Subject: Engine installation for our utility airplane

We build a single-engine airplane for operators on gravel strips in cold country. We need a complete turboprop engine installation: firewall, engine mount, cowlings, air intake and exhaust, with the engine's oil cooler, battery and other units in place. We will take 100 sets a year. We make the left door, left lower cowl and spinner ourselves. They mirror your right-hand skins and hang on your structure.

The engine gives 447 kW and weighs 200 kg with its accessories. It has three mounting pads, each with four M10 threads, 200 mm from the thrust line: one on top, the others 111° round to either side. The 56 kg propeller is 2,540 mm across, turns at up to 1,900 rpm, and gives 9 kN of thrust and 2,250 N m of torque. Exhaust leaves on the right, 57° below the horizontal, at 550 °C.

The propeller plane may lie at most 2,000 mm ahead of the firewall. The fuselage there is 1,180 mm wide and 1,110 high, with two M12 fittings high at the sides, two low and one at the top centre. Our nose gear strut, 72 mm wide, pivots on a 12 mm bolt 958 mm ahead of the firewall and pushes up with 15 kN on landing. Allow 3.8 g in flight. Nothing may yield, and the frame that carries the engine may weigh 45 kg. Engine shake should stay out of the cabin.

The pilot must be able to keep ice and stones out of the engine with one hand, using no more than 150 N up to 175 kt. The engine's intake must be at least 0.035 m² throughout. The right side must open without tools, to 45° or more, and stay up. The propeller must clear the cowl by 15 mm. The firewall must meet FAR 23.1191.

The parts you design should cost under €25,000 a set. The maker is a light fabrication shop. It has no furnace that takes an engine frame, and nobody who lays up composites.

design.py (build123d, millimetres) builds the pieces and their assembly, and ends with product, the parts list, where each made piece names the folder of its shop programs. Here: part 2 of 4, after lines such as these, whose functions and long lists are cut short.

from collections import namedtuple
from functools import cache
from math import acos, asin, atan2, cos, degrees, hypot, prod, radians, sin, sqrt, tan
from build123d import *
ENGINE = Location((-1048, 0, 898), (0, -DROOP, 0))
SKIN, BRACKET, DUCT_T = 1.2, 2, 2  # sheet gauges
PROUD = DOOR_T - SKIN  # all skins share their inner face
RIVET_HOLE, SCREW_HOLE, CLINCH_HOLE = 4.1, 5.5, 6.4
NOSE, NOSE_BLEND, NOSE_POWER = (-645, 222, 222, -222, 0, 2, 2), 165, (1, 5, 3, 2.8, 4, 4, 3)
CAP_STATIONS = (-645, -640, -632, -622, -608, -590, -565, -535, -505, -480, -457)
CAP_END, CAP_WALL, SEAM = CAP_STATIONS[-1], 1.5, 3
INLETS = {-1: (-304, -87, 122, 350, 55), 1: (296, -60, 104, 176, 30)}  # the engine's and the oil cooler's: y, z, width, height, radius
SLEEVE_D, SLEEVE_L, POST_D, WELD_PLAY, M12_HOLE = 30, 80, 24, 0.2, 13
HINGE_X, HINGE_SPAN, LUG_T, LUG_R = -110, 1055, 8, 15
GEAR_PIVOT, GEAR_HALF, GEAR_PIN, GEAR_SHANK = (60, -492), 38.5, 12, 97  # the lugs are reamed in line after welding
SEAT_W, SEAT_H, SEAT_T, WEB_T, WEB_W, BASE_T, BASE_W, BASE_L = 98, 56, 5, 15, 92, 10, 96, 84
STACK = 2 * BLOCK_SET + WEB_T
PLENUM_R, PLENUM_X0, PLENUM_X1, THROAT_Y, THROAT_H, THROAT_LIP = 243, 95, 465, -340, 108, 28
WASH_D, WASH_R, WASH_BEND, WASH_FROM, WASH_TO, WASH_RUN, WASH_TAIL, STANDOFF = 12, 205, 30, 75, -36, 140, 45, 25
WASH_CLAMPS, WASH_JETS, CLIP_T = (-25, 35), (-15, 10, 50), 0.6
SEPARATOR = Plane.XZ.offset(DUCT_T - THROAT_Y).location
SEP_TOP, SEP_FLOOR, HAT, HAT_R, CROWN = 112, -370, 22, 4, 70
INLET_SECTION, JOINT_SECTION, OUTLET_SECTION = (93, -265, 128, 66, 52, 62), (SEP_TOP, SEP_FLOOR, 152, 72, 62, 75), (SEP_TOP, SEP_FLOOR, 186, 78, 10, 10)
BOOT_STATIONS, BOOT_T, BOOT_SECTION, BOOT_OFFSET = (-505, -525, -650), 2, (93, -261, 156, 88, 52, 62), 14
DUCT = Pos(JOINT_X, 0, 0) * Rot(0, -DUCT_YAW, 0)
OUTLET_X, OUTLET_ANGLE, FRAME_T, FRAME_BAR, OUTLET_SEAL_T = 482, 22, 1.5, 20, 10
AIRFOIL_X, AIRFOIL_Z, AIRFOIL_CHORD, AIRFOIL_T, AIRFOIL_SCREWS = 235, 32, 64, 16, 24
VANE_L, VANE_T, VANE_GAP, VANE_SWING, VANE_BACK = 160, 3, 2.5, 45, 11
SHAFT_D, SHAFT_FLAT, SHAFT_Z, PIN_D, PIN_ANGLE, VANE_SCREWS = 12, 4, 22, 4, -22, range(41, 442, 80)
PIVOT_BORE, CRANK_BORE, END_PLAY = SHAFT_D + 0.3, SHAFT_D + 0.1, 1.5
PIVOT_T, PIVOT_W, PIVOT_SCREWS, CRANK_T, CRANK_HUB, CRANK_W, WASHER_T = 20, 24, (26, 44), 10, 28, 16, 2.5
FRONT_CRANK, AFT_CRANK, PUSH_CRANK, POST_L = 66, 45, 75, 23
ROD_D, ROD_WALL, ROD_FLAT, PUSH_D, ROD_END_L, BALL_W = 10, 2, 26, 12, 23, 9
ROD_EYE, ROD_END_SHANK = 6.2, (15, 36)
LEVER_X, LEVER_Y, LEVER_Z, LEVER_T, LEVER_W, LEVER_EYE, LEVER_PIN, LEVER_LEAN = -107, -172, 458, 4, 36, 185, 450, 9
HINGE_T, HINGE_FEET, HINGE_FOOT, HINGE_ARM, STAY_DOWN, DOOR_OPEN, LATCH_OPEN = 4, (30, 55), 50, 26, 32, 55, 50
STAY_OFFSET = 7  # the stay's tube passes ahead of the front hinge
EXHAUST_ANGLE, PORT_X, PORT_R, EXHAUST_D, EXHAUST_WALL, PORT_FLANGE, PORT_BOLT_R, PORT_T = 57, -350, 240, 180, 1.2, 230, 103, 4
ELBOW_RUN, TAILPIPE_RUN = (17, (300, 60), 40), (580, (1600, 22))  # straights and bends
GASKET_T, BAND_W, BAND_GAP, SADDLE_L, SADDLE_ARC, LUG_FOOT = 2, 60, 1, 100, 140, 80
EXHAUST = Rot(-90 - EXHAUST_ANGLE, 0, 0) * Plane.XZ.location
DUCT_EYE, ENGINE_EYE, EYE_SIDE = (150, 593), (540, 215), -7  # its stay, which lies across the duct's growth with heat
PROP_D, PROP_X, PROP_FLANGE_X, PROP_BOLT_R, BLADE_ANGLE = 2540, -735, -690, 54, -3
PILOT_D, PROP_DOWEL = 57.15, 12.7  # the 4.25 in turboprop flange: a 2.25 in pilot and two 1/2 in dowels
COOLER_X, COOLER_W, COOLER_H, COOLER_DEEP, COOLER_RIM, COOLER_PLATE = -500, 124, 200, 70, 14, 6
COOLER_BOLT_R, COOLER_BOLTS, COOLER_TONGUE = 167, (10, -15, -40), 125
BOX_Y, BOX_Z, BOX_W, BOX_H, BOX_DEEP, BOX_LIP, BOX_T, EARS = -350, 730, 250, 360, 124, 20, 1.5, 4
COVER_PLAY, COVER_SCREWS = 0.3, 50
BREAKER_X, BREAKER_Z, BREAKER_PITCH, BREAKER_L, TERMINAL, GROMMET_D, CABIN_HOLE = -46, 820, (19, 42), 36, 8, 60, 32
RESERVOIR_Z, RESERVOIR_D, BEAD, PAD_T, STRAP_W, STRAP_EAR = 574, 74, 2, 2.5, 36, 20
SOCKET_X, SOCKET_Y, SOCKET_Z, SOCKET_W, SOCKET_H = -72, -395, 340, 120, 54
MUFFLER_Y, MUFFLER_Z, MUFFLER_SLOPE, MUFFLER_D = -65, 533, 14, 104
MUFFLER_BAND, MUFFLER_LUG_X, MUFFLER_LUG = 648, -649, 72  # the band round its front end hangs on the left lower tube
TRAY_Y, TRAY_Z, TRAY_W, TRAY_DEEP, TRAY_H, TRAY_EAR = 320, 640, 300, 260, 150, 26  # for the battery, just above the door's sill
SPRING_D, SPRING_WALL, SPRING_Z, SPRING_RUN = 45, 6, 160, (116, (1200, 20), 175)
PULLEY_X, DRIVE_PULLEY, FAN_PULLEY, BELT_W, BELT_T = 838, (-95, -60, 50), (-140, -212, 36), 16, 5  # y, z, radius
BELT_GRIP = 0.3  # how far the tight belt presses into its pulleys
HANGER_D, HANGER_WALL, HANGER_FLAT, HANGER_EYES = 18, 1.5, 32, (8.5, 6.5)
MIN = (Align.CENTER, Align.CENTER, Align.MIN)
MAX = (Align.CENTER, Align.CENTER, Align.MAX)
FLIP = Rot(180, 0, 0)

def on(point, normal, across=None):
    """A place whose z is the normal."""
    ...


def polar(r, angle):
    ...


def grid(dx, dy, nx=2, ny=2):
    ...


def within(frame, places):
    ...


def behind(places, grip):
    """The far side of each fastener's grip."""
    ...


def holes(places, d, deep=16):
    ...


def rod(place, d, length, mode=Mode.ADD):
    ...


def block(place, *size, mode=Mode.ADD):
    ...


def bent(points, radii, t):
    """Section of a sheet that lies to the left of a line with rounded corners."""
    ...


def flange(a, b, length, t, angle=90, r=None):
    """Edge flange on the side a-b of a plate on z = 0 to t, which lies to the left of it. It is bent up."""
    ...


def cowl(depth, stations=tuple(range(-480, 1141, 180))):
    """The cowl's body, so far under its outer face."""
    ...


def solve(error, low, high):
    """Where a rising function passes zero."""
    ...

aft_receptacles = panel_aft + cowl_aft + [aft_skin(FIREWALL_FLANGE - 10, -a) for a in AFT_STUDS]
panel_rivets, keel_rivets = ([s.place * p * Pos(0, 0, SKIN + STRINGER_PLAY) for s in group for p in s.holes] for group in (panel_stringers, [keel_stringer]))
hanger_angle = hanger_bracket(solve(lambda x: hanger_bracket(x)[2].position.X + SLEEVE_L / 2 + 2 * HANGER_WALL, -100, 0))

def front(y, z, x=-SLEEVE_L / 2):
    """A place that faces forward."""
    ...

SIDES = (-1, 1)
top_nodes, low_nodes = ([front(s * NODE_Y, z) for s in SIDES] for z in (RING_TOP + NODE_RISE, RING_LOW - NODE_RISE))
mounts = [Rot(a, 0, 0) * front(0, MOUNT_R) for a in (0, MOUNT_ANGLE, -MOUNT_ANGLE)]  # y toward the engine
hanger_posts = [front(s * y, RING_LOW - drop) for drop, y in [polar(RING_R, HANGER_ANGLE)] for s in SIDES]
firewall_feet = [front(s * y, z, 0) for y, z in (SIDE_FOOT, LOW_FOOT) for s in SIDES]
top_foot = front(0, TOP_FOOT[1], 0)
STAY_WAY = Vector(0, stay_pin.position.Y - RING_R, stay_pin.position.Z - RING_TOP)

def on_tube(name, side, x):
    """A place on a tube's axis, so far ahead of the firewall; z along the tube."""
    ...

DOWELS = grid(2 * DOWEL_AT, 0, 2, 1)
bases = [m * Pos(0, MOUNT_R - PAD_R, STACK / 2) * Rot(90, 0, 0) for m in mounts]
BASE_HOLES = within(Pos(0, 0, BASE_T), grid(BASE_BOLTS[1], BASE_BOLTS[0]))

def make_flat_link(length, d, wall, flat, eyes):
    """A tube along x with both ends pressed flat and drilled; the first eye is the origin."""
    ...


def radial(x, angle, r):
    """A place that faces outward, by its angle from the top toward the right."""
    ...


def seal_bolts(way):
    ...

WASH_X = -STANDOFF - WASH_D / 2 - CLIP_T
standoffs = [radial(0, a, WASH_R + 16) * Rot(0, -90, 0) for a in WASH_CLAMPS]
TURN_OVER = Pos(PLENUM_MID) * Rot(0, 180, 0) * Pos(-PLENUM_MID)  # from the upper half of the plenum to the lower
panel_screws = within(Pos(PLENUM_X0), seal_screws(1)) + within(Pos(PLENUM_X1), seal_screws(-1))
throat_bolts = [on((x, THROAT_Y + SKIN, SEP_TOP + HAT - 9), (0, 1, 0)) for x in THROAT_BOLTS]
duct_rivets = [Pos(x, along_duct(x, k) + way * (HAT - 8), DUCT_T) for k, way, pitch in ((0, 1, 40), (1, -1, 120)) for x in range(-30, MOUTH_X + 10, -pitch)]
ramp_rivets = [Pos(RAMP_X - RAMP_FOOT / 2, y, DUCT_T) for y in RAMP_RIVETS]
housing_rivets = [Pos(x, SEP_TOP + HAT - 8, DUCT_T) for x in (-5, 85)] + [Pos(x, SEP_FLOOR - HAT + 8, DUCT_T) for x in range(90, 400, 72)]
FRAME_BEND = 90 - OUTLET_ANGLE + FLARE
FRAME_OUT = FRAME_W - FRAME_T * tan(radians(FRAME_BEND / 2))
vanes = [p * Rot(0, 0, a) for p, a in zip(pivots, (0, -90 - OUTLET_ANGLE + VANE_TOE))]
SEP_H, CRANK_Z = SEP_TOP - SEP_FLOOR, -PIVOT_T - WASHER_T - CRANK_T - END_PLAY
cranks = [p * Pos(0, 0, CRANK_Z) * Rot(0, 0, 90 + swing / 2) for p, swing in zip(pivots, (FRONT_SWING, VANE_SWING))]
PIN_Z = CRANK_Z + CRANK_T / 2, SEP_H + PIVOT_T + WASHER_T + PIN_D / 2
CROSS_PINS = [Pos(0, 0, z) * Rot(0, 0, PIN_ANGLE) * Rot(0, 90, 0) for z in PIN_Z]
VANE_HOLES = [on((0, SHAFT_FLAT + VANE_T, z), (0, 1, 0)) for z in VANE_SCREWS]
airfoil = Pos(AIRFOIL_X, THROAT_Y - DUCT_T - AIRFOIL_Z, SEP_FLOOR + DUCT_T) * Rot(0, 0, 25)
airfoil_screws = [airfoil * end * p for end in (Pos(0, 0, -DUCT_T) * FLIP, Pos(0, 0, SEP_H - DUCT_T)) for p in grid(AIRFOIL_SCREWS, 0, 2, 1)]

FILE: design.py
def outlet_outline():
    with BuildSketch() as outline:
        Polygon((0, SEP_FLOOR), (FRAME_OUT, SEP_FLOOR), (FRAME_OUT, OUTLET_SECTION[3]), (CROWN + 10, SEP_TOP), (0, SEP_TOP), align=None)
        offset(amount=-FRAME_BAR, kind=Kind.INTERSECTION, mode=Mode.SUBTRACT)
    return outline.sketch


def make_outlet_frame():
    with BuildPart() as p:
        extrude(outlet_outline(), FRAME_T, dir=(0, 0, 1))
        add(flange((FRAME_OUT, SEP_FLOOR + 16), (FRAME_OUT, OUTLET_SECTION[3] - 16), 32, FRAME_T, FRAME_BEND))
    return p.part


def make_outlet_seal():
    """The outlet duct of the left door presses it when that door is on."""
    with BuildPart() as p:
        extrude(outlet_outline(), OUTLET_SEAL_T, dir=(0, 0, -1))
    return p.part


def make_airfoil():
    half = AIRFOIL_CHORD / 2
    with BuildPart() as p:
        with BuildSketch():
            with BuildLine():
                ThreePointArc((-half, 10), (0, -AIRFOIL_T / 2), (half, 10))
                ThreePointArc((half - 2, 12), (0, AIRFOIL_T / 2), (2 - half, 12))
                Line((half, 10), (half - 2, 12))
                Line((-half, 10), (2 - half, 12))
            make_face()
        extrude(amount=SEP_H - 2 * DUCT_T)
        holes(within(airfoil.inverse(), airfoil_screws), 5, 40)
    return p.part


def make_vane():
    low, high = DUCT_T + VANE_GAP, SEP_H - DUCT_T - VANE_GAP
    with BuildPart() as p:
        with BuildSketch(Plane.XZ.offset(-SHAFT_FLAT)) as outline:
            Polygon((-8, low), (VANE_L, low), (VANE_L, high - 36), (CROWN - SHAFT_Z - 6, high), (-8, high), align=None)
            fillet(outline.vertices().group_by(Axis.X)[-1], 20)
        extrude(amount=-VANE_T)
        holes(VANE_HOLES, 4.5)
    return p.part


SHAFT_ENDS = CRANK_Z - 1, PIN_Z[1] + 7


def make_vane_shaft():
    with BuildPart() as p:
        rod(Pos(0, 0, SHAFT_ENDS[0]), SHAFT_D, SHAFT_ENDS[1] - SHAFT_ENDS[0])
        block(Pos(0, SHAFT_FLAT + SHAFT_D / 2, SEP_H / 2), 2 * SHAFT_D, SHAFT_D, SEP_H - 2 * DUCT_T - VANE_GAP, mode=Mode.SUBTRACT)
        holes(VANE_HOLES + CROSS_PINS, PIN_D, 3 * SHAFT_D)
    return p.part


def make_pivot_block():
    with BuildPart() as p:
        with BuildSketch(), Locations((PIVOT_SCREWS[1] / 2, 0)):
            SlotCenterToCenter(PIVOT_SCREWS[1], PIVOT_W)
        extrude(amount=PIVOT_T)
        holes([Pos()], PIVOT_BORE, 3 * PIVOT_T)
        holes([Pos(x) for x in PIVOT_SCREWS], SCREW_HOLE, 3 * PIVOT_T)
    return p.part


def crank_eyes(k):
    return [(FRONT_CRANK, 5)] if k == 0 else [(AFT_CRANK, 5), (PUSH_CRANK, 6)]


def crank_pin(k):
    return cranks[k].inverse() * vanes[k] * CROSS_PINS[0]


def make_bellcrank(k):
    reach = crank_eyes(k)[-1][0]
    with BuildPart() as p:
        with BuildSketch():
            Circle(CRANK_HUB / 2)
            with Locations((reach / 2, 0)):
                SlotCenterToCenter(reach, CRANK_W)
        extrude(amount=CRANK_T)
        for x, d in [(0, CRANK_BORE), *crank_eyes(k)]:
            holes([Pos(x)], d, 3 * CRANK_T)
        holes([crank_pin(k)], PIN_D, CRANK_HUB + 2)
    return p.part


rod_eyes = [c * Pos(r) * FLIP for c, r in zip(cranks, (FRONT_CRANK, AFT_CRANK))]
ROD_WAY = rod_eyes[1].position - rod_eyes[0].position


def make_coupling_rod():
    return make_flat_link(ROD_WAY.length, ROD_D, ROD_WALL, ROD_FLAT, (ROD_EYE, ROD_EYE))


lever = on((LEVER_X, LEVER_Y, LEVER_Z), (0, -1, 0), (-sin(radians(LEVER_LEAN)), 0, cos(radians(LEVER_LEAN))))
link_posts = ENGINE * cranks[1] * Pos(PUSH_CRANK, 0, CRANK_T + POST_L), lever * Pos(LEVER_EYE, 0, LEVER_T + POST_L)
balls = [p * Pos(0, 0, BALL_W / 2) for p in link_posts]
PUSH_WAY = balls[1].position - balls[0].position
rod_ends = [on(b.position, Plane(b).z_dir - way * Plane(b).z_dir.dot(way), way) for b, way in zip(balls, (PUSH_WAY.normalized(), -PUSH_WAY.normalized()))]
HANDLE_PIN = lever * Pos(LEVER_PIN)
bypass_ball = (ENGINE * cranks[1] * Rot(0, 0, -VANE_SWING) * Pos(PUSH_CRANK, 0, CRANK_T + POST_L + BALL_W / 2)).position
LEVER_SWING = solve(lambda a: ((lever * Rot(0, 0, -a) * lever.inverse() * balls[1]).position - bypass_ball).length - PUSH_WAY.length, 0, 40)
HANDLE_STROKE = (lever * Rot(0, 0, -LEVER_SWING) * Pos(LEVER_PIN)).position.X - HANDLE_PIN.position.X
control = front(LEVER_Y + 6.5, HANDLE_PIN.position.Z, 0)


def make_push_rod():
    length = PUSH_WAY.length - 2 * ROD_END_L
    with BuildPart() as p:
        Cylinder(PUSH_D / 2, length, align=MIN)
        holes([Pos(), Pos(0, 0, length)], 6, 46)
    return p.part


def make_lever():
    with BuildPart() as p:
        with BuildSketch():
            with Locations((LEVER_PIN / 2, 0)):
                SlotCenterToCenter(LEVER_PIN, LEVER_W)
            with Locations((LEVER_PIN - 3, 0)):
                SlotCenterToCenter(9, 6.4, mode=Mode.SUBTRACT)
        extrude(amount=LEVER_T)
        holes([Pos()], 10.2)
        holes([Pos(LEVER_EYE)], 6.4)
    return p.part


# ---- Exhaust: the elbow stays on the engine, and the tailpipe comes off it to free the lower cowl

ELBOW_START = PORT_X, PORT_R + GASKET_T + PORT_T, 0


def exhaust_path():
    first, (r, angle), last = ELBOW_RUN
    with BuildLine() as path:
        leg = PolarLine(ELBOW_START, first, 90)
        leg = JernArc(leg @ 1, leg % 1, r, -angle)
        Line(leg @ 1, leg @ 1 + (leg % 1) * last)
    return path.wire()


def exhaust_body(depth):
    with BuildPart() as p:
        with BuildSketch(Plane(ELBOW_START, x_dir=(1, 0, 0), z_dir=(0, 1, 0))):
            Circle(EXHAUST_D / 2 - depth)
        sweep(path=exhaust_path())
    return p.part


def make_exhaust_half(side):
    with BuildPart() as p:
        add(exhaust_body(0))
        add(exhaust_body(EXHAUST_WALL), mode=Mode.SUBTRACT)
        split(bisect_by=Plane.XY, keep=Keep.TOP if side > 0 else Keep.BOTTOM)
    return p.part


port = EXHAUST * on((PORT_X, PORT_R, 0), (0, 1, 0), (1, 0, 0))
PORT_BOLTS = [Pos(*polar(PORT_BOLT_R, a)) for a in range(15, 360, 30)]
tailpipe = EXHAUST * Pos(exhaust_path() @ 1) * Rot(0, 0, 90 - ELBOW_RUN[1][1]) * Pos(BAND_GAP)


def make_exhaust_flange(t=PORT_T):
    """The flange, and its gasket."""
    with BuildPart() as p:
        with BuildSketch():
            Circle(PORT_FLANGE / 2)
            Circle(EXHAUST_D / 2 - 2, mode=Mode.SUBTRACT)
        extrude(amount=t)
        holes(PORT_BOLTS, 6.6)
    return p.part


def make_bent_tube(d, wall, first, bend, last=0):
    """Along x, and then round toward y."""
    with BuildPart() as p:
        with BuildLine():
            Line((0, 0), (first, 0))
            arc = JernArc((first, 0), (1, 0), *bend)
            if last:
                Line(arc @ 1, arc @ 1 + (arc % 1) * last)
        with BuildSketch(Plane.YZ):
            Circle(d / 2)
            Circle(d / 2 - wall, mode=Mode.SUBTRACT)
        sweep()
    return p.part


def make_tailpipe():
    return make_bent_tube(EXHAUST_D, EXHAUST_WALL, *TAILPIPE_RUN)


exhaust_eye = EXHAUST * Pos(*DUCT_EYE, EYE_SIDE - BRACKET) * Rot(0, 0, 90 - ELBOW_RUN[1][1])
engine_eye = EXHAUST * Pos(*ENGINE_EYE, EYE_SIDE)
EXHAUST_WAY, EYE_AT = Vector(ENGINE_EYE) - Vector(DUCT_EYE), (tailpipe.inverse() * exhaust_eye).position
exhaust_stay = EXHAUST * on((*DUCT_EYE, EYE_SIDE + ROD_WALL), (0, 0, 1), EXHAUST_WAY)
port_bolts = within(port * Pos(0, 0, GASKET_T + PORT_T), PORT_BOLTS) + [engine_eye * Pos(0, 0, 2 * ROD_WALL)]


def make_exhaust_stay():
    """It hangs the duct on the engine, so that the two rock together, clear of the cowl."""
    return make_flat_link(EXHAUST_WAY.length, ROD_D, ROD_WALL, ROD_FLAT, (6.5, 6.5))


def make_exhaust_saddle():
    """It spreads the stay's pull over the tailpipe's wall."""
    with BuildPart() as p:
        with BuildSketch(Plane.XY.rotated((-SADDLE_ARC / 2, 0, 0))), Locations((0, -(EXHAUST_D + BRACKET) / 2)):
            Rectangle(SADDLE_L, BRACKET)
        revolve(axis=Axis.X, revolution_arc=SADDLE_ARC)
    return p.part


def make_exhaust_lug():
    foot = -EYE_AT.Y - sqrt((EXHAUST_D / 2 + BRACKET) ** 2 - EYE_SIDE ** 2)
    with BuildPart() as p:
        with BuildSketch() as outline:
            Polygon((-12, -12), (12, -12), (LUG_FOOT / 2, foot - 5), (LUG_FOOT / 2, foot), (-LUG_FOOT / 2, foot), (-LUG_FOOT / 2, foot - 5), align=None)
            fillet(outline.vertices().group_by(Axis.Y)[0], 10)
        extrude(amount=BRACKET)
        holes([Pos()], 6.6)
    return p.part


# ---- Oil cooler: its air leaves by the exhaust's slot and along the keel

cooler_bracket = front(*INLETS[1][:2], COOLER_X)
cooler = cooler_bracket * Pos(0, 0, COOLER_PLATE)
cooler_bolts = [front(*polar(COOLER_BOLT_R, a), COOLER_X - COOLER_PLATE) for a in COOLER_BOLTS]
COOLER_SCREWS = grid(COOLER_W - 16, COOLER_H - 16)
COOLER_CORE = COOLER_W - 2 * COOLER_RIM, COOLER_H - 2 * COOLER_RIM, 16
COOLER_PORTS = [(d, on((x, -COOLER_H / 2, 30), (0, -1, 0))) for d, x in ((16, 40), (16, 12), (32, -32))]  # oil in, oil out, air for the generator


def make_cooler_bracket():
    with BuildPart() as p:
        with BuildSketch():
            with Locations((-COOLER_TONGUE / 2, 0)):
                RectangleRounded(COOLER_W + COOLER_TONGUE, COOLER_H, 8)
            RectangleRounded(*COOLER_CORE, mode=Mode.SUBTRACT)
            with Locations((-INLETS[1][0], INLETS[1][1])):
                Circle(COOLER_BOLT_R - 15, mode=Mode.SUBTRACT)
        extrude(amount=COOLER_PLATE)
        holes(COOLER_SCREWS, SCREW_HOLE)
        holes(within(cooler_bracket.inverse(), cooler_bolts), 9)
    return p.part

def make_cooler_boot():
    """A strip bonded round the cooler and trimmed on fitting, so that it lies against the nose cap."""
    with BuildPart() as p:
        with BuildSketch(Plane.XY.offset(COOLER_DEEP - 16)):
            RectangleRounded(COOLER_W + 2 * BOOT_T, COOLER_H + 2 * BOOT_T, 8 + BOOT_T)
            RectangleRounded(COOLER_W, COOLER_H, 8, mode=Mode.SUBTRACT)
        extrude(amount=NOSE_BLEND)
        add(cooler.inverse() * cowl(CAP_WALL - 0.4, CAP_STATIONS), mode=Mode.INTERSECT)
    return p.part


# ---- On the firewall

power_box = front(BOX_Y, BOX_Z, 0)  # y points down
BOX_SIDE = BOX_Y - BOX_W / 2
BOX_FIXINGS = within(Pos(0, 0, BOX_T), grid(BOX_W - 90, BOX_H - 60))
box_cover = power_box * Pos(0, 0, BOX_DEEP + 2 * BOX_T) * FLIP
cover_screws = [on((-BOX_DEEP + 10, BOX_Y + y, BOX_Z + s * (BOX_H / 2 + COVER_PLAY + BOX_T)), (0, 0, s)) for s in SIDES for y in (-COVER_SCREWS, COVER_SCREWS)]
breaker_panel = on((BREAKER_X, BOX_SIDE + BOX_T, BREAKER_Z), (0, -1, 0), (1, 0, 0))
breakers = within(breaker_panel, grid(*BREAKER_PITCH, 3, 2))
BUS_HOLES = grid(BREAKER_PITCH[0], BREAKER_PITCH[1] - 2 * TERMINAL, 3, 2)
bus_bar = breaker_panel * Pos(0, 0, -BREAKER_L) * FLIP
box_grommet = on((-BOX_DEEP / 2 - 6, BOX_Y - 60, BOX_Z - BOX_H / 2), (0, 0, -1))
cabin_grommet = power_box * Pos(40, -90)  # potted with firewall sealant
contactors = within(power_box * Pos(0, 30, BOX_T), grid(58, 0, 4, 1))  # battery, generator, ground power and starter
CONTACTOR_FIXINGS = within(Pos(0, 0, EARS), grid(0, 66, 1, 2))
contactor_screws = [c * p for c in contactors for p in CONTACTOR_FIXINGS]

CONTACTOR_STUDS, COIL_STUDS = within(Pos(0, 0, 62), grid(0, 28, 1, 2)), within(Pos(0, 0, 58), grid(34, 0, 2, 1))
battery_fuse, alternator_fuse, earth_stud = front(300, 915, 0), power_box * Pos(40, 105, BOX_T), front(30, 800, 0)
FUSE_FIXINGS, FUSE_STUDS = within(Pos(0, 0, EARS), grid(106, 0, 2, 1)), within(Pos(0, 0, 40), grid(61, 0, 2, 1))
unions = [front(-70, 250, 0), front(-480, 450, 0)]  # vapour return and brake fluid
glands = [front(y, 985, 0) for y in (110, 150, 190)] + [front(-170, 960, 0)]  # power, fuel condition, emergency power and propeller
fuel_valve, fuel_filter = front(10, 300, 0), front(150, 400, 0)
UNION_L = 24
strap = on((-BOX_DEEP / 2 - 2, BOX_SIDE, RESERVOIR_Z), (0, -1, 0), (1, 0, 0))
reservoir = strap * Pos(0, 0, RESERVOIR_D / 2 + BEAD) * Rot(0, 0, 90)
STRAP_HOLES = within(Pos(0, 0, BOX_T), grid(RESERVOIR_D + 2 * STRAP_EAR - 12, 0, 2, 1))


def sides_of(w, h, inset=0):
    """The four edges of a tray's floor."""
    corners = [Vector(-w, -h) / 2, Vector(w, -h) / 2, Vector(w, h) / 2, Vector(-w, h) / 2]
    return [(a + (b - a).normalized() * inset, b - (b - a).normalized() * inset) for a, b in zip(corners, corners[1:] + corners[:1])]


def make_power_box():
    floor, local = (BOX_W - 4 * BOX_T, BOX_H - 4 * BOX_T), power_box.inverse()
    with BuildPart() as p:
        Box(*floor, BOX_T, align=MIN)
        add([flange(a, b, BOX_DEEP - 2 * BOX_T, BOX_T) for a, b in sides_of(*floor, 1)])
        holes(BOX_FIXINGS + within(local, contactor_screws + within(alternator_fuse, FUSE_FIXINGS)), SCREW_HOLE)
        holes(within(local, cover_screws + within(strap, STRAP_HOLES)), CLINCH_HOLE)
        holes(within(local, breakers), 10.2)
        holes([local * box_grommet], GROMMET_D)
        holes([local * cabin_grommet], CABIN_HOLE + 12)
    return p.part


def make_box_cover():
    floor = BOX_W, BOX_H + 2 * COVER_PLAY - 2 * BOX_T
    with BuildPart() as p:
        Box(*floor, BOX_T, align=MIN)
        add([flange(a, b, BOX_LIP, BOX_T) for a, b in sides_of(*floor)[::2]])
        holes(within(box_cover.inverse(), cover_screws), SCREW_HOLE)
    return p.part


def make_bus_bar():
    with BuildPart() as p:
        with BuildSketch():
            RectangleRounded(3 * BREAKER_PITCH[0], BREAKER_PITCH[1] - 2 * TERMINAL + 12, 3)
        extrude(amount=BRACKET)
        holes(BUS_HOLES, 4.5)
    return p.part


def make_reservoir_strap():
    r = RESERVOIR_D / 2
    with BuildPart() as p:
        with BuildSketch(Plane.XZ):
            with BuildLine():
                FilletPolyline((-r - STRAP_EAR - BOX_T, 0), (-r, 0), (-r, r + BEAD), radius=2 * BOX_T)
                ThreePointArc((-r, r + BEAD), (0, 2 * r + BEAD), (r, r + BEAD))
                FilletPolyline((r, r + BEAD), (r, 0), (r + STRAP_EAR + BOX_T, 0), radius=2 * BOX_T)
                offset(amount=BOX_T, side=Side.LEFT)
            make_face()
        extrude(amount=STRAP_W / 2, both=True)
        holes(STRAP_HOLES, SCREW_HOLE)
    return p.part


def make_reservoir_pad():
    """The strap squeezes it to BEAD, so that the reservoir stays put when its cap is turned."""
    with BuildPart() as p:
        with BuildSketch():
            RectangleRounded(STRAP_W - 4, STRAP_W - 4, 3)
        extrude(amount=PAD_T)
    return p.part


FOOT_FIXINGS = grid(0, 30, 1, 2)


def make_wall_bracket(leg, t, eyes, d):
    """An angle on the firewall, with its leg on the side of -x."""
    with BuildPart() as p:
        Box(32, SOCKET_H, t, align=MIN)
        add(flange((-16, SOCKET_H / 2), (-16, -SOCKET_H / 2), leg - 2 * t, t))
        holes(FOOT_FIXINGS, SCREW_HOLE)
        holes(eyes, d)
    return p.part


BRACKET_T = 3
socket_bracket = front(SOCKET_Y + 16 + 2 * BRACKET_T, SOCKET_Z, 0)
socket = on((SOCKET_X, SOCKET_Y, SOCKET_Z), (0, -1, 0), (1, 0, 0))
SOCKET_FIXINGS = within(Pos(0, 0, 5), grid(SOCKET_W - 18, SOCKET_H - 30))
lever_bracket = front(LEVER_Y + 0.5 + 16 + 2 * BRACKET_T, LEVER_Z, 0)


def make_socket_bracket():
    return make_wall_bracket(SOCKET_W / 2 - SOCKET_X, BRACKET_T, within(socket_bracket.inverse() * socket, SOCKET_FIXINGS), CLINCH_HOLE)


def make_lever_bracket():
    return make_wall_bracket(18 - LEVER_X, BRACKET_T, [lever_bracket.inverse() * lever], 8.2)


battery_tray = front(TRAY_Y, TRAY_Z, 0)
TRAY_FIXINGS = within(Pos(0, TRAY_H / 2 + 4, BRACKET_T), grid(TRAY_W + TRAY_EAR + 4, 55, 2, 3))
battery = on((-TRAY_DEEP / 2 - 4, TRAY_Y, TRAY_Z), (0, 0, 1), (0, 1, 0))
BATTERY_FIXINGS = within(Pos(0, 0, EARS), grid(264, 180))
battery_screws = within(battery, BATTERY_FIXINGS)


def make_battery_tray():
    """A shelf on two gussets."""
    w, t = TRAY_W / 2, BRACKET_T
    with BuildPart() as p:
        extrude(Pos(0, 0, 2 * t) * bent([(-w, TRAY_H), (-w, 0), (w, 0), (w, TRAY_H)], 2 * t, t), TRAY_DEEP - 2 * t, dir=(0, 0, 1))
        ear = extrude(Plane.XZ.offset(-TRAY_H) * bent([(w - t, 4 * t), (w - t, 0), (w + TRAY_EAR, 0)], 2 * t, t), TRAY_H - 3 * t, dir=(0, -1, 0))
        mirror(ear, Plane.YZ)
        split(bisect_by=Plane((0, TRAY_H, 30), z_dir=(0, 30 - TRAY_DEEP, 25 - TRAY_H)))
        holes(TRAY_FIXINGS, SCREW_HOLE)
        holes(within(battery_tray.inverse(), battery_screws), CLINCH_HOLE)
    return p.part


def make_drag_spring():
    """The airframe's piece, as far as it runs under the cowl."""
    return make_bent_tube(SPRING_D, SPRING_WALL, *SPRING_RUN)


# ---- Bought units: their outsides only

def turned(profile):
    """A body round x through (x, radius) points."""
    with BuildPart() as p:
        with BuildSketch():
            Polygon((profile[0][0], 0), *profile, (profile[-1][0], 0), align=None)
        revolve(axis=Axis.X)
    return p.part


AFT = Rot(0, 90, 0)
GEARBOX_X = 690
generator = Pos(GEARBOX_X, -30, 72)
alternator = Pos(GEARBOX_X, *FAN_PULLEY[:2])
GENERATOR_BOLTS = [Pos(8, *polar(74, a)) * AFT for a in (45, 135, 225, 315)]
ALTERNATOR_BOLTS = [Pos(8, *polar(100, a)) * AFT for a in (10, 50)]
seal_places = [Pos(PLENUM_X0), Pos(PLENUM_X1), TURN_OVER * Pos(PLENUM_X0), TURN_OVER * Pos(PLENUM_X1)]
seal_fixings = [place * p for place, way in zip(seal_places, (1, -1, 1, -1)) for p in seal_bolts(way)]
base_bolts = [b * p for b in bases for p in BASE_HOLES]
accessory_bolts = within(generator, GENERATOR_BOLTS) + within(alternator, ALTERNATOR_BOLTS) + cooler_bolts
prop_bolts = [Pos(PROP_FLANGE_X + 12, *polar(PROP_BOLT_R, a)) * AFT for a in range(0, 360, 45)]
PROP_PINS = [(d, on((PROP_FLANGE_X, *polar(r, a)), (-1, 0, 0))) for d, r, a in ((PILOT_D, 0, 0), (PROP_DOWEL, PROP_BOLT_R, 22.5), (PROP_DOWEL, PROP_BOLT_R, 202.5))]
bleed_valve, BLEED_FIXINGS = radial(-55, 195, 190), within(Pos(0, 0, EARS), grid(0, 76, 1, 2))
BLEED_OUTLET = Pos(38, 0, 26) * AFT
valve_bolts = within(bleed_valve, BLEED_FIXINGS)
fuel_levers, ANCHOR = [Pos(730, y, 12) * AFT for y in (65, 95, 125)], 76
governor_lever = Pos(-540, -44, 208) * AFT


def make_engine():
    with BuildPart() as p:
        add(turned([(-635, 60), (-600, 118), (-500, 150), (-500, 182), (-484, 182), (-470, 214), (-226, 214), (-226, 230), (-214, 230), (-214, 218), (-150, 218),
            (-118, 186),
                    (30, 186), (55, 160), (PLENUM_X0 - 14, 160), (PLENUM_X0 - 14, 203), (PLENUM_X0, 203), (PLENUM_X0, 150), (250, 150), (250, 172), (410, 172),
                    (410, 150), (PLENUM_X1, 150),
                    (PLENUM_X1, 203), (PLENUM_X1 + 14, 203), (PLENUM_X1 + 14, 180), (560, 186), (560, 170), (630, 170), (630, 196), (644, 196), (644, 186),
                    (680, 180), (GEARBOX_X, 165)]))
        for base in bases:  # mount pads
            block(base * Pos(0, 0, -20), BASE_W, BASE_L, 40)
        rod(port * FLIP, PORT_FLANGE, 14)  # exhaust port
        rod(port * FLIP, EXHAUST_D + 4, 70)
        rod(port * FLIP, EXHAUST_D - 4, 20, Mode.SUBTRACT)
        rod(engine_eye * FLIP, 24, 16)  # boss for the exhaust's stay
        block(engine_eye * Pos(0, -22, -8), 24, 44, 16)
        for angle in range(13, 360, 26):  # fuel nozzles
            rod(radial(-182, angle, 210), 26, 20)
        with Locations([Pos(x, *polar(r, a)) * AFT for x, r in ((-226, 223), (630, 188)) for a in range(5, 360, 15)]):  # flange bolts
            Cylinder(4.5, 12)
        rod(radial(-545, 0, 120), 70, 100)  # propeller governor
        rod(radial(-545, -50, 120), 50, 60)  # overspeed governor
        rod(Pos(500, 70, 205) * AFT, 64, 150)  # fuel heater
        block(Pos(580, -110, -235), 44, 40, 56)  # fuel drain valve
        rod(Pos(GEARBOX_X - 4, -128, 22) * AFT, 44, 64)  # tachometer generator
        rod(radial(600, 0, 160), 44, 85)  # oil filler
        rod(radial(600, -25, 160), 30, 70)  # breather
        rod(radial(660, -85, 170), 50, 40)
        rod(Pos(500, -60, -225) * AFT, 76, 130)  # oil filter
        block(Pos(655, -30, -200), 70, 110, 110)  # scavenge pumps
        block(Pos(GEARBOX_X + 60, 95, -85), 120, 90, 120)  # fuel pump and control
        rod(Pos(GEARBOX_X, 95, -85) * AFT, 80, 190)
        for eye in fuel_levers:
            block(eye * Pos(16, 0, -7), 48, 8, 14)
            block(eye * Pos(14, 0, ANCHOR), 52, 30, 6)  # the control's casing is clamped here
            holes([eye * Pos(0, 0, ANCHOR)], 8.5)
        block(governor_lever * Pos(12, 4, -6), 36, 18, 12)
        block(bleed_valve * Pos(0, 0, -10), 44, 96, 20)
        rod(Pos(GEARBOX_X, *DRIVE_PULLEY[:2]) * AFT, 64, PULLEY_X - GEARBOX_X - 13)  # alternator drive
        rod(generator * AFT * FLIP, 172, 20)
        for bolt in within(alternator, ALTERNATOR_BOLTS):
            rod(bolt * Pos(0, 0, -8) * FLIP, 30, 30)
        with BuildSketch(Plane.XZ.offset(136)):  # brace ahead of the alternator
            Polygon((620, -100), (620, -205), (668, -290), (GEARBOX_X, -290), (GEARBOX_X, -100), align=None)
            with Locations((672, -262)):
                Circle(8, mode=Mode.SUBTRACT)
        extrude(amount=8)
        rod(Pos(-636) * AFT, 70.2, 60, Mode.SUBTRACT)
        rod(Pos(PULLEY_X - 50, *DRIVE_PULLEY[:2]) * AFT, 20.2, 50, Mode.SUBTRACT)
        for d, deep, places in engine_threads():
            holes(places, d, 2 * deep)
    return p.part


def engine_threads():
    return [(10, 30, base_bolts), (6, 14, seal_fixings + valve_bolts), (6, 20, port_bolts), (8, 24, accessory_bolts)]


def make_engine_shaft():
    with BuildPart() as p:
        add(turned([(PROP_FLANGE_X, 70), (PROP_FLANGE_X + 12, 70), (PROP_FLANGE_X + 12, 35), (-577, 35)]))
        for d, place in PROP_PINS:
            rod(place, d - 0.04, 12)
        holes(prop_bolts, M12_HOLE, 30)
    return p.part


def make_pulley(r):
    with BuildPart() as p:
        add(turned([(-49, 10), (-12, 10), (-12, r + 4), (-BELT_W / 2 - 0.5, r + 4), (-BELT_W / 2 - 0.5, r), (BELT_W / 2 + 0.5, r), (BELT_W / 2 + 0.5, r + 4),
            (12, r + 4), (12, 14), (20, 14)]))
    return p.part


def make_belt():
    def loop(out):
        a, b = Vector(DRIVE_PULLEY[:2]), Vector(FAN_PULLEY[:2])
        ra, rb = DRIVE_PULLEY[2] + out, FAN_PULLEY[2] + out
        way = (b - a).normalized()
        left, right = (way.rotate(Axis.Z, s * degrees(acos((ra - rb) / (b - a).length))) for s in SIDES)
        return Face(Wire([Edge.make_three_point_arc(a + left * ra, a - way * ra, a + right * ra), Edge.make_line(a + right * ra, b + right * rb),
                          Edge.make_three_point_arc(b + right * rb, b + way * rb, b + left * rb), Edge.make_line(b + left * rb, a + left * ra)]))
    with BuildPart() as p:
        extrude(Plane.YZ * (loop(BELT_T) - loop(-BELT_GRIP)), BELT_W / 2, both=True)
    return p.part


def make_generator():
    with BuildPart() as p:
        add(turned([(0, 85), (8, 85), (8, 58), (34, 58), (34, 66), (170, 66), (186, 54), (186, 30), (200, 30)]))
        block(Pos(110, 0, 76), 70, 60, 30)  # terminals
        holes(GENERATOR_BOLTS, 9)
    return p.part


def make_alternator():
    with BuildPart() as p:
        add(turned([(2, 50), (16, 78), (40, 84), (40, 88), (96, 88), (96, 80), (112, 80), (112, 92), (124, 92), (124, 30), (PULLEY_X - GEARBOX_X - 13, 30)]))
        with BuildSketch(Plane.YZ):
            with Locations(polar(88, 30)):  # mounting lug
                RectangleRounded(50, 96, 10, rotation=30)
            with Locations(polar(100, 50)):  # it swings in this slot to tighten the belt
                SlotCenterToCenter(12, 9, rotation=30, mode=Mode.SUBTRACT)
        extrude(amount=8)
        block(Pos(8, *polar(62, 30)) * Rot(30, 0, 0), 16, 40, 50)
        with Locations(Pos(68)):
            for angle in range(0, 360, 30):  # vents
                block(Rot(angle, 0, 0) * Pos(-44, 0, 84), 14, 22, 20, mode=Mode.SUBTRACT)
        block(Pos(72, -82, 30), 44, 24, 36)  # terminals
        rod(Pos(PULLEY_X - GEARBOX_X - 50) * AFT, 20.2, 50, Mode.SUBTRACT)
        holes(ALTERNATOR_BOLTS[:1], 9, 17)
    return p.part


BLADE_ROOT = 150
blades = [Pos(PROP_X) * Rot(BLADE_ANGLE + a, 0, 0) for a in (0, 120, 240)]


def make_propeller_hub():
    with BuildPart() as p:
        add(turned([(-890, 58), (-884, 66), (-850, 66), (-850, 72), (-800, 78), (-786, 92), (PROP_FLANGE_X, 92)]))
        with BuildSketch():  # spinner bulkhead
            Polygon((PROP_FLANGE_X, 90), (-682, 204), (-662, 210), (-662, 214), (-686, 208), (PROP_FLANGE_X - 4, 90), align=None)
        revolve(axis=Axis.X)
        for blade in blades:
            rod(blade * Pos(-4), 84, BLADE_ROOT)
            for z, d in ((88, 94), (BLADE_ROOT - 26, 96)):  # blade clamp
                rod(blade * Pos(-4, 0, z), d, 20)
            block(blade * Pos(-36, 46, 122), 44, 36, 44)  # counterweight
            rod(blade * Rot(60, 0, 0) * Pos(-140, 0, 101) * AFT, 12, 184)  # beta rod
            block(blade * Rot(60, 0, 0) * Pos(-100, 0, 84), 16, 26, 44)
            rod(blade * Pos(-4, 0, 100), 60, 60, Mode.SUBTRACT)
        for d, place in PROP_PINS:
            rod(place, d, 14, Mode.SUBTRACT)
        holes(prop_bolts, 12, 72)
    return p.part


# Radius, chord, thickness, how far its middle lies ahead, pitch: feathered, as the engine stops
BLADE = [(BLADE_ROOT + 1, 68, 66, 4, 112), (210, 80, 62, 2, 110), (285, 120, 52, -6, 106), (370, 168, 44, -14, 102), (480, 206, 36, -18, 98),
    (630, 228, 29, -18, 94), (800, 228, 22, -16, 90), (970, 204, 16, -14, 86), (1120, 164, 11, -12, 83), (1220, 118, 8, -10, 81), (PROP_D / 2, 70, 6, -10, 80)]


def make_blade():
    with BuildPart() as p:
        for r, chord, thick, ahead, pitch in BLADE:
            with BuildSketch(Plane.XY.offset(r)), Locations((-ahead, 0)):
                Ellipse(chord / 2, thick / 2, rotation=pitch - 90)
        loft()
        rod(Pos(-4, 0, 100), 60, BLADE_ROOT - 98)
    return p.part


gear_pivot = on((GEAR_PIVOT[0], 0, GEAR_PIVOT[1]), (0, -1, 0), (1, 0, 0))


def make_gear_strut():
    """The airframe's unit, as far as it stands in the cowl. It swings on bushes round an inner sleeve, which the bolt clamps between two shims."""
    with BuildPart() as p:
        with BuildSketch(), Locations((0, -10)):
            RectangleRounded(136, 56, 22)
        extrude(amount=GEAR_HALF - WASHER_T, both=True)
        rod(Rot(90, 0, 0) * Rot(0, -12, 0) * Pos(0, 0, 20), 70, 145)
        block(Rot(90, 0, 0) * Rot(0, -12, 0) * Pos(34, 0, 95), 22, 30, 140)
        holes([Pos()], GEAR_PIN, 100)
    return p.part


muffler = front(MUFFLER_Y, MUFFLER_Z, 0)
MUFFLER_FIXINGS = within(Pos(0, 0, EARS), grid(84, 84))
MUFFLER_AXIS = Rot(-MUFFLER_SLOPE, 0, 0)
muffler_screws = within(muffler, MUFFLER_FIXINGS)
muffler_root = Plane(on_tube("lower", -1, MUFFLER_LUG_X))
BAND_WAY = ((muffler * MUFFLER_AXIS * Pos(0, 0, MUFFLER_BAND)).position.project_to_plane(muffler_root) - muffler_root.origin).normalized()
muffler_eye = on(muffler_root.origin + BAND_WAY * MUFFLER_LUG, muffler_root.z_dir, -BAND_WAY) * Pos(0, 0, -LUG_T)


def make_muffler():
    r, ear = MUFFLER_D / 2, muffler.inverse() * muffler_eye * Pos(0, 0, LUG_T + EARS / 2)
    with BuildPart() as p:
        add(MUFFLER_AXIS * Rot(0, -90, 0) * turned([(-20, 32), (240, 32), (262, r), (756, r), (764, r - 8), (764, 16), (790, 16)]))
        rod(MUFFLER_AXIS * Pos(0, 0, MUFFLER_BAND - 12), MUFFLER_D + 4, 24)
        block(ear * Pos(-16), 56, 28, EARS)
        holes([ear], 9)
        split(bisect_by=Plane.XY)
        with BuildSketch():
            RectangleRounded(104, 104, 10)
        extrude(amount=EARS)
        holes(MUFFLER_FIXINGS, SCREW_HOLE, 10)
    return p.part


def make_heater_valve():
    # On the cabin's side of the firewall
    with BuildPart() as p:
        Box(104, 104, 50, align=MIN)
        rod(Pos(), 64, 66)
        block(Pos(55, 14, 25), 6, 50, 12)  # lever
        holes(grid(84, 84), 5, 24)
    return p.part


def make_bleed_valve():
    with BuildPart() as p:
        add(make_case(44, 56, 46, (20, 96), BLEED_FIXINGS, 6.6))
        rod(Pos(), 36, 80)  # solenoid
        rod(BLEED_OUTLET * FLIP, 28, 20)
    return p.part


control_unit, drain_can = front(-335, 1093, 0), front(-215, 318, 0)
exciter, EXCITER_CASE = front(270, 1090, 0), (84, 110, 70)
UNIT_FIXINGS, CAN_FIXINGS = (within(Pos(0, 0, EARS), g) for g in (grid(0, 190, 1, 2), grid(110, 0, 2, 1)))


def make_case(w, h, deep, ears, fixings, hole=SCREW_HOLE):
    with BuildPart() as p:
        Box(w, h, deep, align=MIN)
        fillet(p.edges().filter_by(Axis.Z), 8)
        Box(*ears, EARS, align=MIN)
        holes(fixings, hole, 10)
    return p.part


def make_oil_cooler():
    with BuildPart() as p:
        with BuildSketch():
            RectangleRounded(COOLER_W, COOLER_H, 8)
        extrude(amount=COOLER_DEEP)
        for place in grid(0, 19, 1, 9):  # the ways between its tubes, without their fins
            block(place, COOLER_CORE[0], 13, 3 * COOLER_DEEP, mode=Mode.SUBTRACT)
        for d, place in COOLER_PORTS:
            rod(place, d, 14)
        holes(COOLER_SCREWS, 5, 30)
    return p.part

def make_fuel_filter():
    with BuildPart() as p:
        add(make_case(70, 40, 84, (126, 24), CAN_FIXINGS))
        rod(on((0, 20, 46), (0, 1, 0)), 66, 100)  # bowl
        rod(on((0, -32, 46), (0, 1, 0)), 14, 168)  # bypass flag above, drain below
    return p.part


def make_fuel_valve():
    """Its body and lever lie on the cabin's side of the firewall."""
    with BuildPart() as p:
        block(Pos(0, 0, -SKIN - 22), 36, 36, 44)
        block(Pos(21, -16, -SKIN - 22), 6, 56, 12)
        rod(Pos(0, 0, -60), 16, 60 + UNION_L)
        holes([Pos()], 9, 130)
    return p.part


def make_band_clamp():
    with BuildPart() as p:
        Cylinder(EXHAUST_D / 2 + 1.5, BAND_W, rotation=(0, 90, 0))
        block(Pos(0, EXHAUST_D / 2 + 9), BAND_W, 22, 20)
        for x in (-BAND_W / 4, BAND_W / 4):  # its two bolts
            rod(Pos(x, EXHAUST_D / 2 + 12, -17), 13, 34)
        holes([AFT], EXHAUST_D, 2 * BAND_W)
    return p.part


def make_control_unit():
    with BuildPart() as p:
        add(make_case(110, 160, 66, (50, 210), UNIT_FIXINGS))
        rod(on((-55, 0, 34), (-1, 0, 0)), 14, 4)
    return p.part

def make_contactor():
    with BuildPart() as p:
        add(make_case(50, 50, 50, (20, 80), CONTACTOR_FIXINGS))
        for d, studs in ((8, CONTACTOR_STUDS), (4, COIL_STUDS)):
            for stud in studs:
                rod(stud * FLIP, d, 14)
    return p.part


def make_fuse():
    with BuildPart() as p:
        add(make_case(86, 34, 26, (120, 16), FUSE_FIXINGS))
        for stud in FUSE_STUDS:
            rod(stud * FLIP, 8, 16)
    return p.part


def make_union():
    with BuildPart() as p:
        add(hexagon(22, 6))
        rod(Pos(0, 0, -UNION_L), 16, 2 * UNION_L)
        holes([Pos()], 9, 3 * UNION_L)
    return p.part


vacuum_valve = front(-440, 950, 0)


def make_vacuum_valve():
    with BuildPart() as p:
        rod(Pos(0, 0, -14), 16, 20)
        rod(Pos(), 30, 62)
        rod(on((10, 0, 26), (-1, 0, 0)), 40, 50)
        rod(on((10, 0, 26), (-1, 0, 0)), 22, 60)
    return p.part


def make_reservoir():
    r, waist = RESERVOIR_D / 2 + BEAD, STRAP_W / 2 + 0.1
    with BuildPart() as p:
        add(turned([(-30, r - 8), (-24, r), (-waist, r), (-waist, r - BEAD), (waist, r - BEAD), (waist, r), (70, r), (84, r - 12), (84, 18), (92, 18), (92, 23),
            (110, 23), (112, 20)]))
    return p.part


def make_socket():
    with BuildPart() as p:
        Box(SOCKET_W, SOCKET_H, 5, align=MIN)
        block(Pos(0, 0, 26), 80, SOCKET_H, 44)
        block(Pos(0, SOCKET_H / 2 - 3, 25), SOCKET_W, 6, 50)
        block(Pos(0, -SOCKET_H / 2, 26), 64, 50, 30, mode=Mode.SUBTRACT)
        holes(SOCKET_FIXINGS, SCREW_HOLE, 12)
    return p.part


def make_plug():
    with BuildPart() as p:
        with BuildSketch(Plane.XY.offset(6)) as outline:
            Polygon((-39, -27), (-39, -72), (-27, -92), (-25, -128), (25, -128), (27, -92), (39, -72), (39, -27), align=None)
            fillet(outline.vertices().filter_by(lambda v: v.Y < -30), 10)
        extrude(amount=40)
        block(Pos(0, -SOCKET_H / 2, 26), 64, 50, 30)
    return p.part


def make_breaker():
    with BuildPart() as p:
        Box(16, 28, BREAKER_L, align=MAX)
        rod(Pos(), 10, 9)
        rod(Pos(), 8, 20)
        holes([Pos(0, y, -BREAKER_L) for y in (-TERMINAL, TERMINAL)], 4, 20)
    return p.part


def make_grommet(d, grip):
    with BuildPart() as p:
        rod(Pos(0, 0, -grip - 3), 1.1 * d, 3)
        rod(Pos(), 1.1 * d, 3)
        rod(Pos(0, 0, -grip), d, grip)
        holes([Pos()], d - 8)
    return p.part


SLEEVE_BACK, SLEEVE_NOSE = 56, 16  # the grip and the clevis meet these ends, so a hand's full force never reaches the vanes


def make_control_sleeve():
    with BuildPart() as p:
        rod(Pos(0, 0, -SLEEVE_BACK), 16, SLEEVE_BACK + SLEEVE_NOSE)
        rod(Pos(0, 0, -SKIN) * FLIP, 26, 12)
        holes([Pos()], 10.1, 120)
    return p.part


def make_control_rod():
    """Its grip turns to lock, on a swivel behind the clevis."""
    reach, grip, clevis = -HANDLE_PIN.position.X, -SLEEVE_BACK - 8, SLEEVE_NOSE + HANDLE_STROKE
    with BuildPart() as p:
        rod(Pos(0, 0, grip), 10, reach - grip)
        block(Pos(0, 0, (clevis + reach + 10) / 2), 12, 10, reach + 10 - clevis)
        block(Pos(0, 0, grip), 16, 76, 16)
        holes([on((0, 0, reach), (1, 0, 0))], 5, 20)
    return p.part


def make_stay_tube():
    with BuildPart() as p:
        rod(Pos(0, 0, 15), 12, STAY_WAY.length - 39)
        block(Pos(STAY_OFFSET - 1, 0, 20), 6, 8, 10)
        rod(Pos(0, 0, 22), 8.1, STAY_WAY.length, Mode.SUBTRACT)
        with BuildSketch(Plane.YZ.offset(STAY_OFFSET + 0.5)), Locations((0, 8)):
            SlotCenterToCenter(16, 18, rotation=90)
        extrude(amount=HINGE_T)
        holes([AFT], 10.1, 30)
    return p.part


def make_stay_rod():
    with BuildPart() as p:
        rod(Pos(0, 0, 24), 8, STAY_WAY.length - 36)
        with BuildSketch(Plane.YZ.offset(STAY_OFFSET - HINGE_T - 0.3)), Locations((0, STAY_WAY.length - 6)):
            SlotCenterToCenter(12, 18, rotation=90)
        extrude(amount=HINGE_T + 0.5)
        holes([Pos(0, 0, STAY_WAY.length) * AFT], 10.1)
    return p.part


def make_rod_end():
    with BuildPart() as p:
        Cylinder(10, 6.5)
        rod(AFT, 6, ROD_END_SHANK[1])
        Sphere(6.4, mode=Mode.SUBTRACT)
    return p.part


def make_rod_ball():
    with BuildPart() as p:
        Sphere(6.35)
        Box(20, 20, BALL_W, mode=Mode.INTERSECT)
        holes([Pos()], 6.1)
    return p.part


def make_loop_clamp(d, wide=14, t=2):
    with BuildPart() as p:
        Cylinder(d / 2 + t, wide)
        block(Pos(0, d / 2 + 10), 2 * t, 22, wide)
        rod(Pos(-t - 4, d / 2 + 14) * AFT, 9, 2 * t + 8)  # screw head and nut
        Cylinder(d / 2 - 0.2, wide, mode=Mode.SUBTRACT)
        block(Pos(0, d / 2 + 10), 1, 30, wide, mode=Mode.SUBTRACT)
    return p.part


def make_wash_clamp():
    with BuildPart() as p:
        with Locations(on((16, 0, WASH_D / 2 + CLIP_T), (0, 1, 0))):
            Cylinder(WASH_D / 2 + CLIP_T, 8)
            Cylinder(WASH_D / 2 - 0.08, 8, mode=Mode.SUBTRACT)
        block(Pos(12, 0, 2), 8, 8, 4, mode=Mode.SUBTRACT)
        block(Pos(5.5, 0, CLIP_T / 2), 23, 8, CLIP_T)
        holes([Pos()], 5.3)
    return p.part


def make_wash_plug():
    with BuildPart() as p:
        rod(Pos(0, 0, -14), 20, 40)
        rod(on((0, 0, 14), (1, 0, 0)), 18, 24)
        rod(on((16, 0, 14), (1, 0, 0)), 28, 14)
        rod(Pos(0, 0, -14), WASH_D, 14, Mode.SUBTRACT)
    return p.part


def make_wash_cap():
    with BuildPart() as p:
        rod(Pos(0, 0, -5), 16, 9)
        rod(Pos() * FLIP, WASH_D + 0.1, 5, Mode.SUBTRACT)
    return p.part


# ---- Fasteners
# Ring bolts and propeller bolts are of grade 12.9, tightened to 60 kN

HEXAGON = {5: (8, 3.5, 4.7, 6.2), 6: (10, 4, 5.2, 7), 8: (13, 5.3, 6.8, 9.2), 10: (16, 6.4), 12: (18, 7.5, 10.8, 14.4), 16: (24, 10)}  # flats, head, nut, lock nut
THIN_NUT = {6: 3.2, 10: 5, 16: 8}
WASHER = {6: (6.4, 12, 1.6), 12: (13, 24, WASHER_T)}


def hexagon(flats, high):
    return Solid.extrude(Face(Wire.make_polygon([polar(flats / sqrt(3), a) for a in range(0, 360, 60)])), (0, 0, high))


@cache
def standard(name):
    kind, size = name.split()[0], name.split()[-1]
    d, length = ([float(v) for v in size.lstrip("M").split("x")] + [0])[:2]
    with BuildPart() as p:
        if kind in ("ISO4017", "ISO4762", "ISO7045"):
            Cylinder(d / 2, length, align=MAX)
            if kind == "ISO4017":
                add(hexagon(*HEXAGON[d][:2]))
            elif kind == "ISO4762":
                rod(Pos(), HEXAGON[d][0], d)
                add(Pos(0, 0, d / 2) * hexagon(0.8 * d, d), mode=Mode.SUBTRACT)
            else:
                rod(Pos(), 1.9 * d, 0.75 * d)
                fillet(p.edges().sort_by(Axis.Z)[-1], 0.4 * d)
        elif kind == "shoulder":  # from the face that its shoulder bears on
            thread = {6: 5, 10: 8}[d]
            Cylinder(thread / 2, 1.5 * thread + 2, align=MAX)
            rod(Pos(), d, length)
            rod(Pos(0, 0, length), 2 * thread, 0.9 * thread)
        elif kind == "shear":
            add(hexagon(*HEXAGON[d][:2]))
            Cylinder(d / 2 - 0.02, GEAR_SHANK, align=MAX)
            rod(Pos(0, 0, -length), d, length - GEAR_SHANK)
        elif kind in ("panel", "all-metal"):
            add(hexagon(13, 2.5) if kind == "panel" else hexagon(HEXAGON[d][0], d))
            holes([Pos()], d, 4 * d)
        elif kind == "spring":  # as it sits in its hole
            rod(Pos(), d + 0.04, length)
            holes([Pos()], 0.6 * d, 3 * length)
        elif kind in ("ISO7040", "ISO4035"):
            add(hexagon(HEXAGON[d][0], HEXAGON[d][2] if kind == "ISO7040" else THIN_NUT[d]))
            if kind == "ISO7040":
                rod(Pos(), 0.85 * HEXAGON[d][0], HEXAGON[d][3])
            holes([Pos()], d, 4 * d)
        elif kind == "ISO7089":
            rod(Pos(), *WASHER[d][1:])
            holes([Pos()], WASHER[d][0])
        elif kind == "RIVET":
            Cylinder(d / 2, length, align=MAX)
            for end in (Pos(), Pos(0, 0, -length) * FLIP):
                with Locations(end):
                    Cone(0.875 * d, 0.4 * d, 0.5 * d, align=MIN)
        elif kind == "CLINCH":
            rod(Pos(0, 0, -0.9), CLINCH_HOLE, 1)
            rod(Pos(), 8.7, 2)
            holes([Pos()], d)
        elif kind == "STANDOFF":
            rod(Pos(), 7.1, length)
            holes([Pos()], d, 3 * length)
        else:
            rod(Pos(), d, length)
    return p.part


def lift(places, by):
    return [p * Pos(0, 0, by) for p in places]


def fitted(places):
    """From the engine's frame to the product's."""
    return within(ENGINE, places)


wall_screws = (within(power_box, BOX_FIXINGS) + within(fuel_filter, CAN_FIXINGS) + within(control_unit, UNIT_FIXINGS) + within(battery_tray, TRAY_FIXINGS)
               + within(drain_can, CAN_FIXINGS) + contactor_screws + within(battery_fuse, FUSE_FIXINGS) + within(alternator_fuse, FUSE_FIXINGS)
               + [b * p for b in (socket_bracket, lever_bracket) for p in lift(FOOT_FIXINGS, BRACKET_T)] + within(exciter, CAN_FIXINGS))
wall_nuts = [on((SKIN, p.position.Y, p.position.Z), (1, 0, 0)) for p in wall_screws]
feet = firewall_feet + [top_foot]


def firewall_holes():
    return [(M12_HOLE, feet), (CLINCH_HOLE, wall_nuts + fitted(aft_receptacles)), (16.2, [control, fuel_valve, vacuum_valve, *unions, *glands]),
        (CABIN_HOLE, [cabin_grommet]), (60, [muffler]), (SCREW_HOLE, lift(muffler_screws, -EARS)), (10.5, [earth_stud])]


stack_ends = lift(mounts, STACK + SEAT_T)
ring_washers = top_nodes + low_nodes
stay_bolts = [hanger_angle[2] * Pos(0, 0, 2 * HANGER_WALL), exhaust_eye * Pos(0, 0, BRACKET + 2 * ROD_WALL)]
gear_bolt = gear_pivot * Pos(0, 0, GEAR_HALF + LUG_T + WASHER_T)
lever_pivot = lever * Pos(0, 0, -0.5)
wash_seal = Pos(PLENUM_X1)
wash_cap = wash_seal * radial(WASH_X, WASH_FROM, WASH_R) * Rot(-90, 0, 0)
FASTENERS = {
    "Firewall bolt": ("ISO4017 M12x25", behind(feet, SKIN + WASHER_T)),
    "Firewall washer": ("ISO7089 M12", behind(feet, SKIN)),
    "Ring bolt": ("ISO4762 M12x100", fitted(lift(ring_washers, WASHER_T))),
    "Ring washer": ("ISO7089 M12", fitted(ring_washers)),
    "Hanger bolt": ("ISO4762 M8x16", fitted(lift(hanger_posts, 2 * HANGER_WALL))),
    "Isolator bolt": ("ISO4762 M12x160", fitted(lift(stack_ends, WASHER_T))),
    "Isolator washer": ("ISO7089 M12", fitted(stack_ends + behind(mounts, SLEEVE_L))),
    "Isolator nut": ("all-metal lock nut ISO7042, M12", fitted(behind(mounts, SLEEVE_L + WASHER_T))),
    "Dowel": ("spring pin ISO8752 6x28", fitted([m * p * Pos(0, 0, STACK / 2 - 14) for m in mounts for p in DOWELS])),
    "Bracket bolt": ("ISO4762 M10x25", fitted(base_bolts)),
    "Seal bolt": ("ISO4017 M6x12", fitted(seal_fixings)),
    "Port bolt": ("ISO4762 M6x16", fitted(port_bolts)),
    "Valve bolt": ("ISO4017 M6x12", fitted(valve_bolts)),
    "Cooler screw": ("ISO7045 M5x16", fitted(behind(within(cooler_bracket, COOLER_SCREWS), 0))),
    "Accessory bolt": ("ISO4762 M8x20", fitted(accessory_bolts)),
    "Propeller bolt": ("ISO4017 M12x30", fitted(lift(prop_bolts, WASHER_T))),
    "Propeller washer": ("ISO7089 M12", fitted(prop_bolts)),
    "Gear bolt": ("shear bolt with ground shank 97, M12x115", fitted([gear_bolt])),
    "Gear washer": ("ISO7089 M12", fitted([gear_pivot * side * Pos(0, 0, z) for z in (GEAR_HALF - WASHER_T, GEAR_HALF + LUG_T) for side in (Pos(), FLIP)])),
    "Gear nut": ("ISO7040 M12", fitted(behind([gear_bolt], 2 * (GEAR_HALF + LUG_T + WASHER_T)))),
    "Muffler bolt": ("ISO4017 M8x25", behind([muffler_eye], 0)),
    "Muffler nut": ("all-metal lock nut ISO7042, M8", lift([muffler_eye], LUG_T + EARS)),
    "Muffler screw": ("ISO7045 M5x12", muffler_screws),
    "Plenum screw": ("ISO7045 M5x8", fitted(panel_screws + within(TURN_OVER, panel_screws))),
    "Plenum nut": ("CLINCH M5", fitted(behind(panel_screws + within(TURN_OVER, panel_screws), 2 * SKIN))),
    "Standoff": ("STANDOFF M5x25", fitted(within(wash_seal, standoffs))),
    "Wash screw": ("ISO7045 M5x8", fitted(within(wash_seal, lift(standoffs, STANDOFF + CLIP_T)))),
    "Throat bolt": ("ISO4017 M5x16", fitted(throat_bolts + within(TURN_OVER, throat_bolts))),
    "Throat nut": ("ISO7040 M5", fitted(behind(throat_bolts, SKIN + 2 * DUCT_T))),
    "Wall nut": ("CLINCH M5", fitted(behind(within(TURN_OVER, throat_bolts), SKIN + DUCT_T))),
    "Duct rivet": ("RIVET 4x4", fitted(within(SEPARATOR, within(DUCT, duct_rivets) + housing_rivets))),
    "Ramp rivet": ("RIVET 4x4", fitted(within(SEPARATOR * DUCT, ramp_rivets))),
    "Stringer rivet": ("RIVET 4x3.5", fitted(lift(panel_rivets, 0.1))),

    "Keel rivet": ("RIVET 4x4.3", fitted(lift(keel_rivets, PROUD + 0.1))),
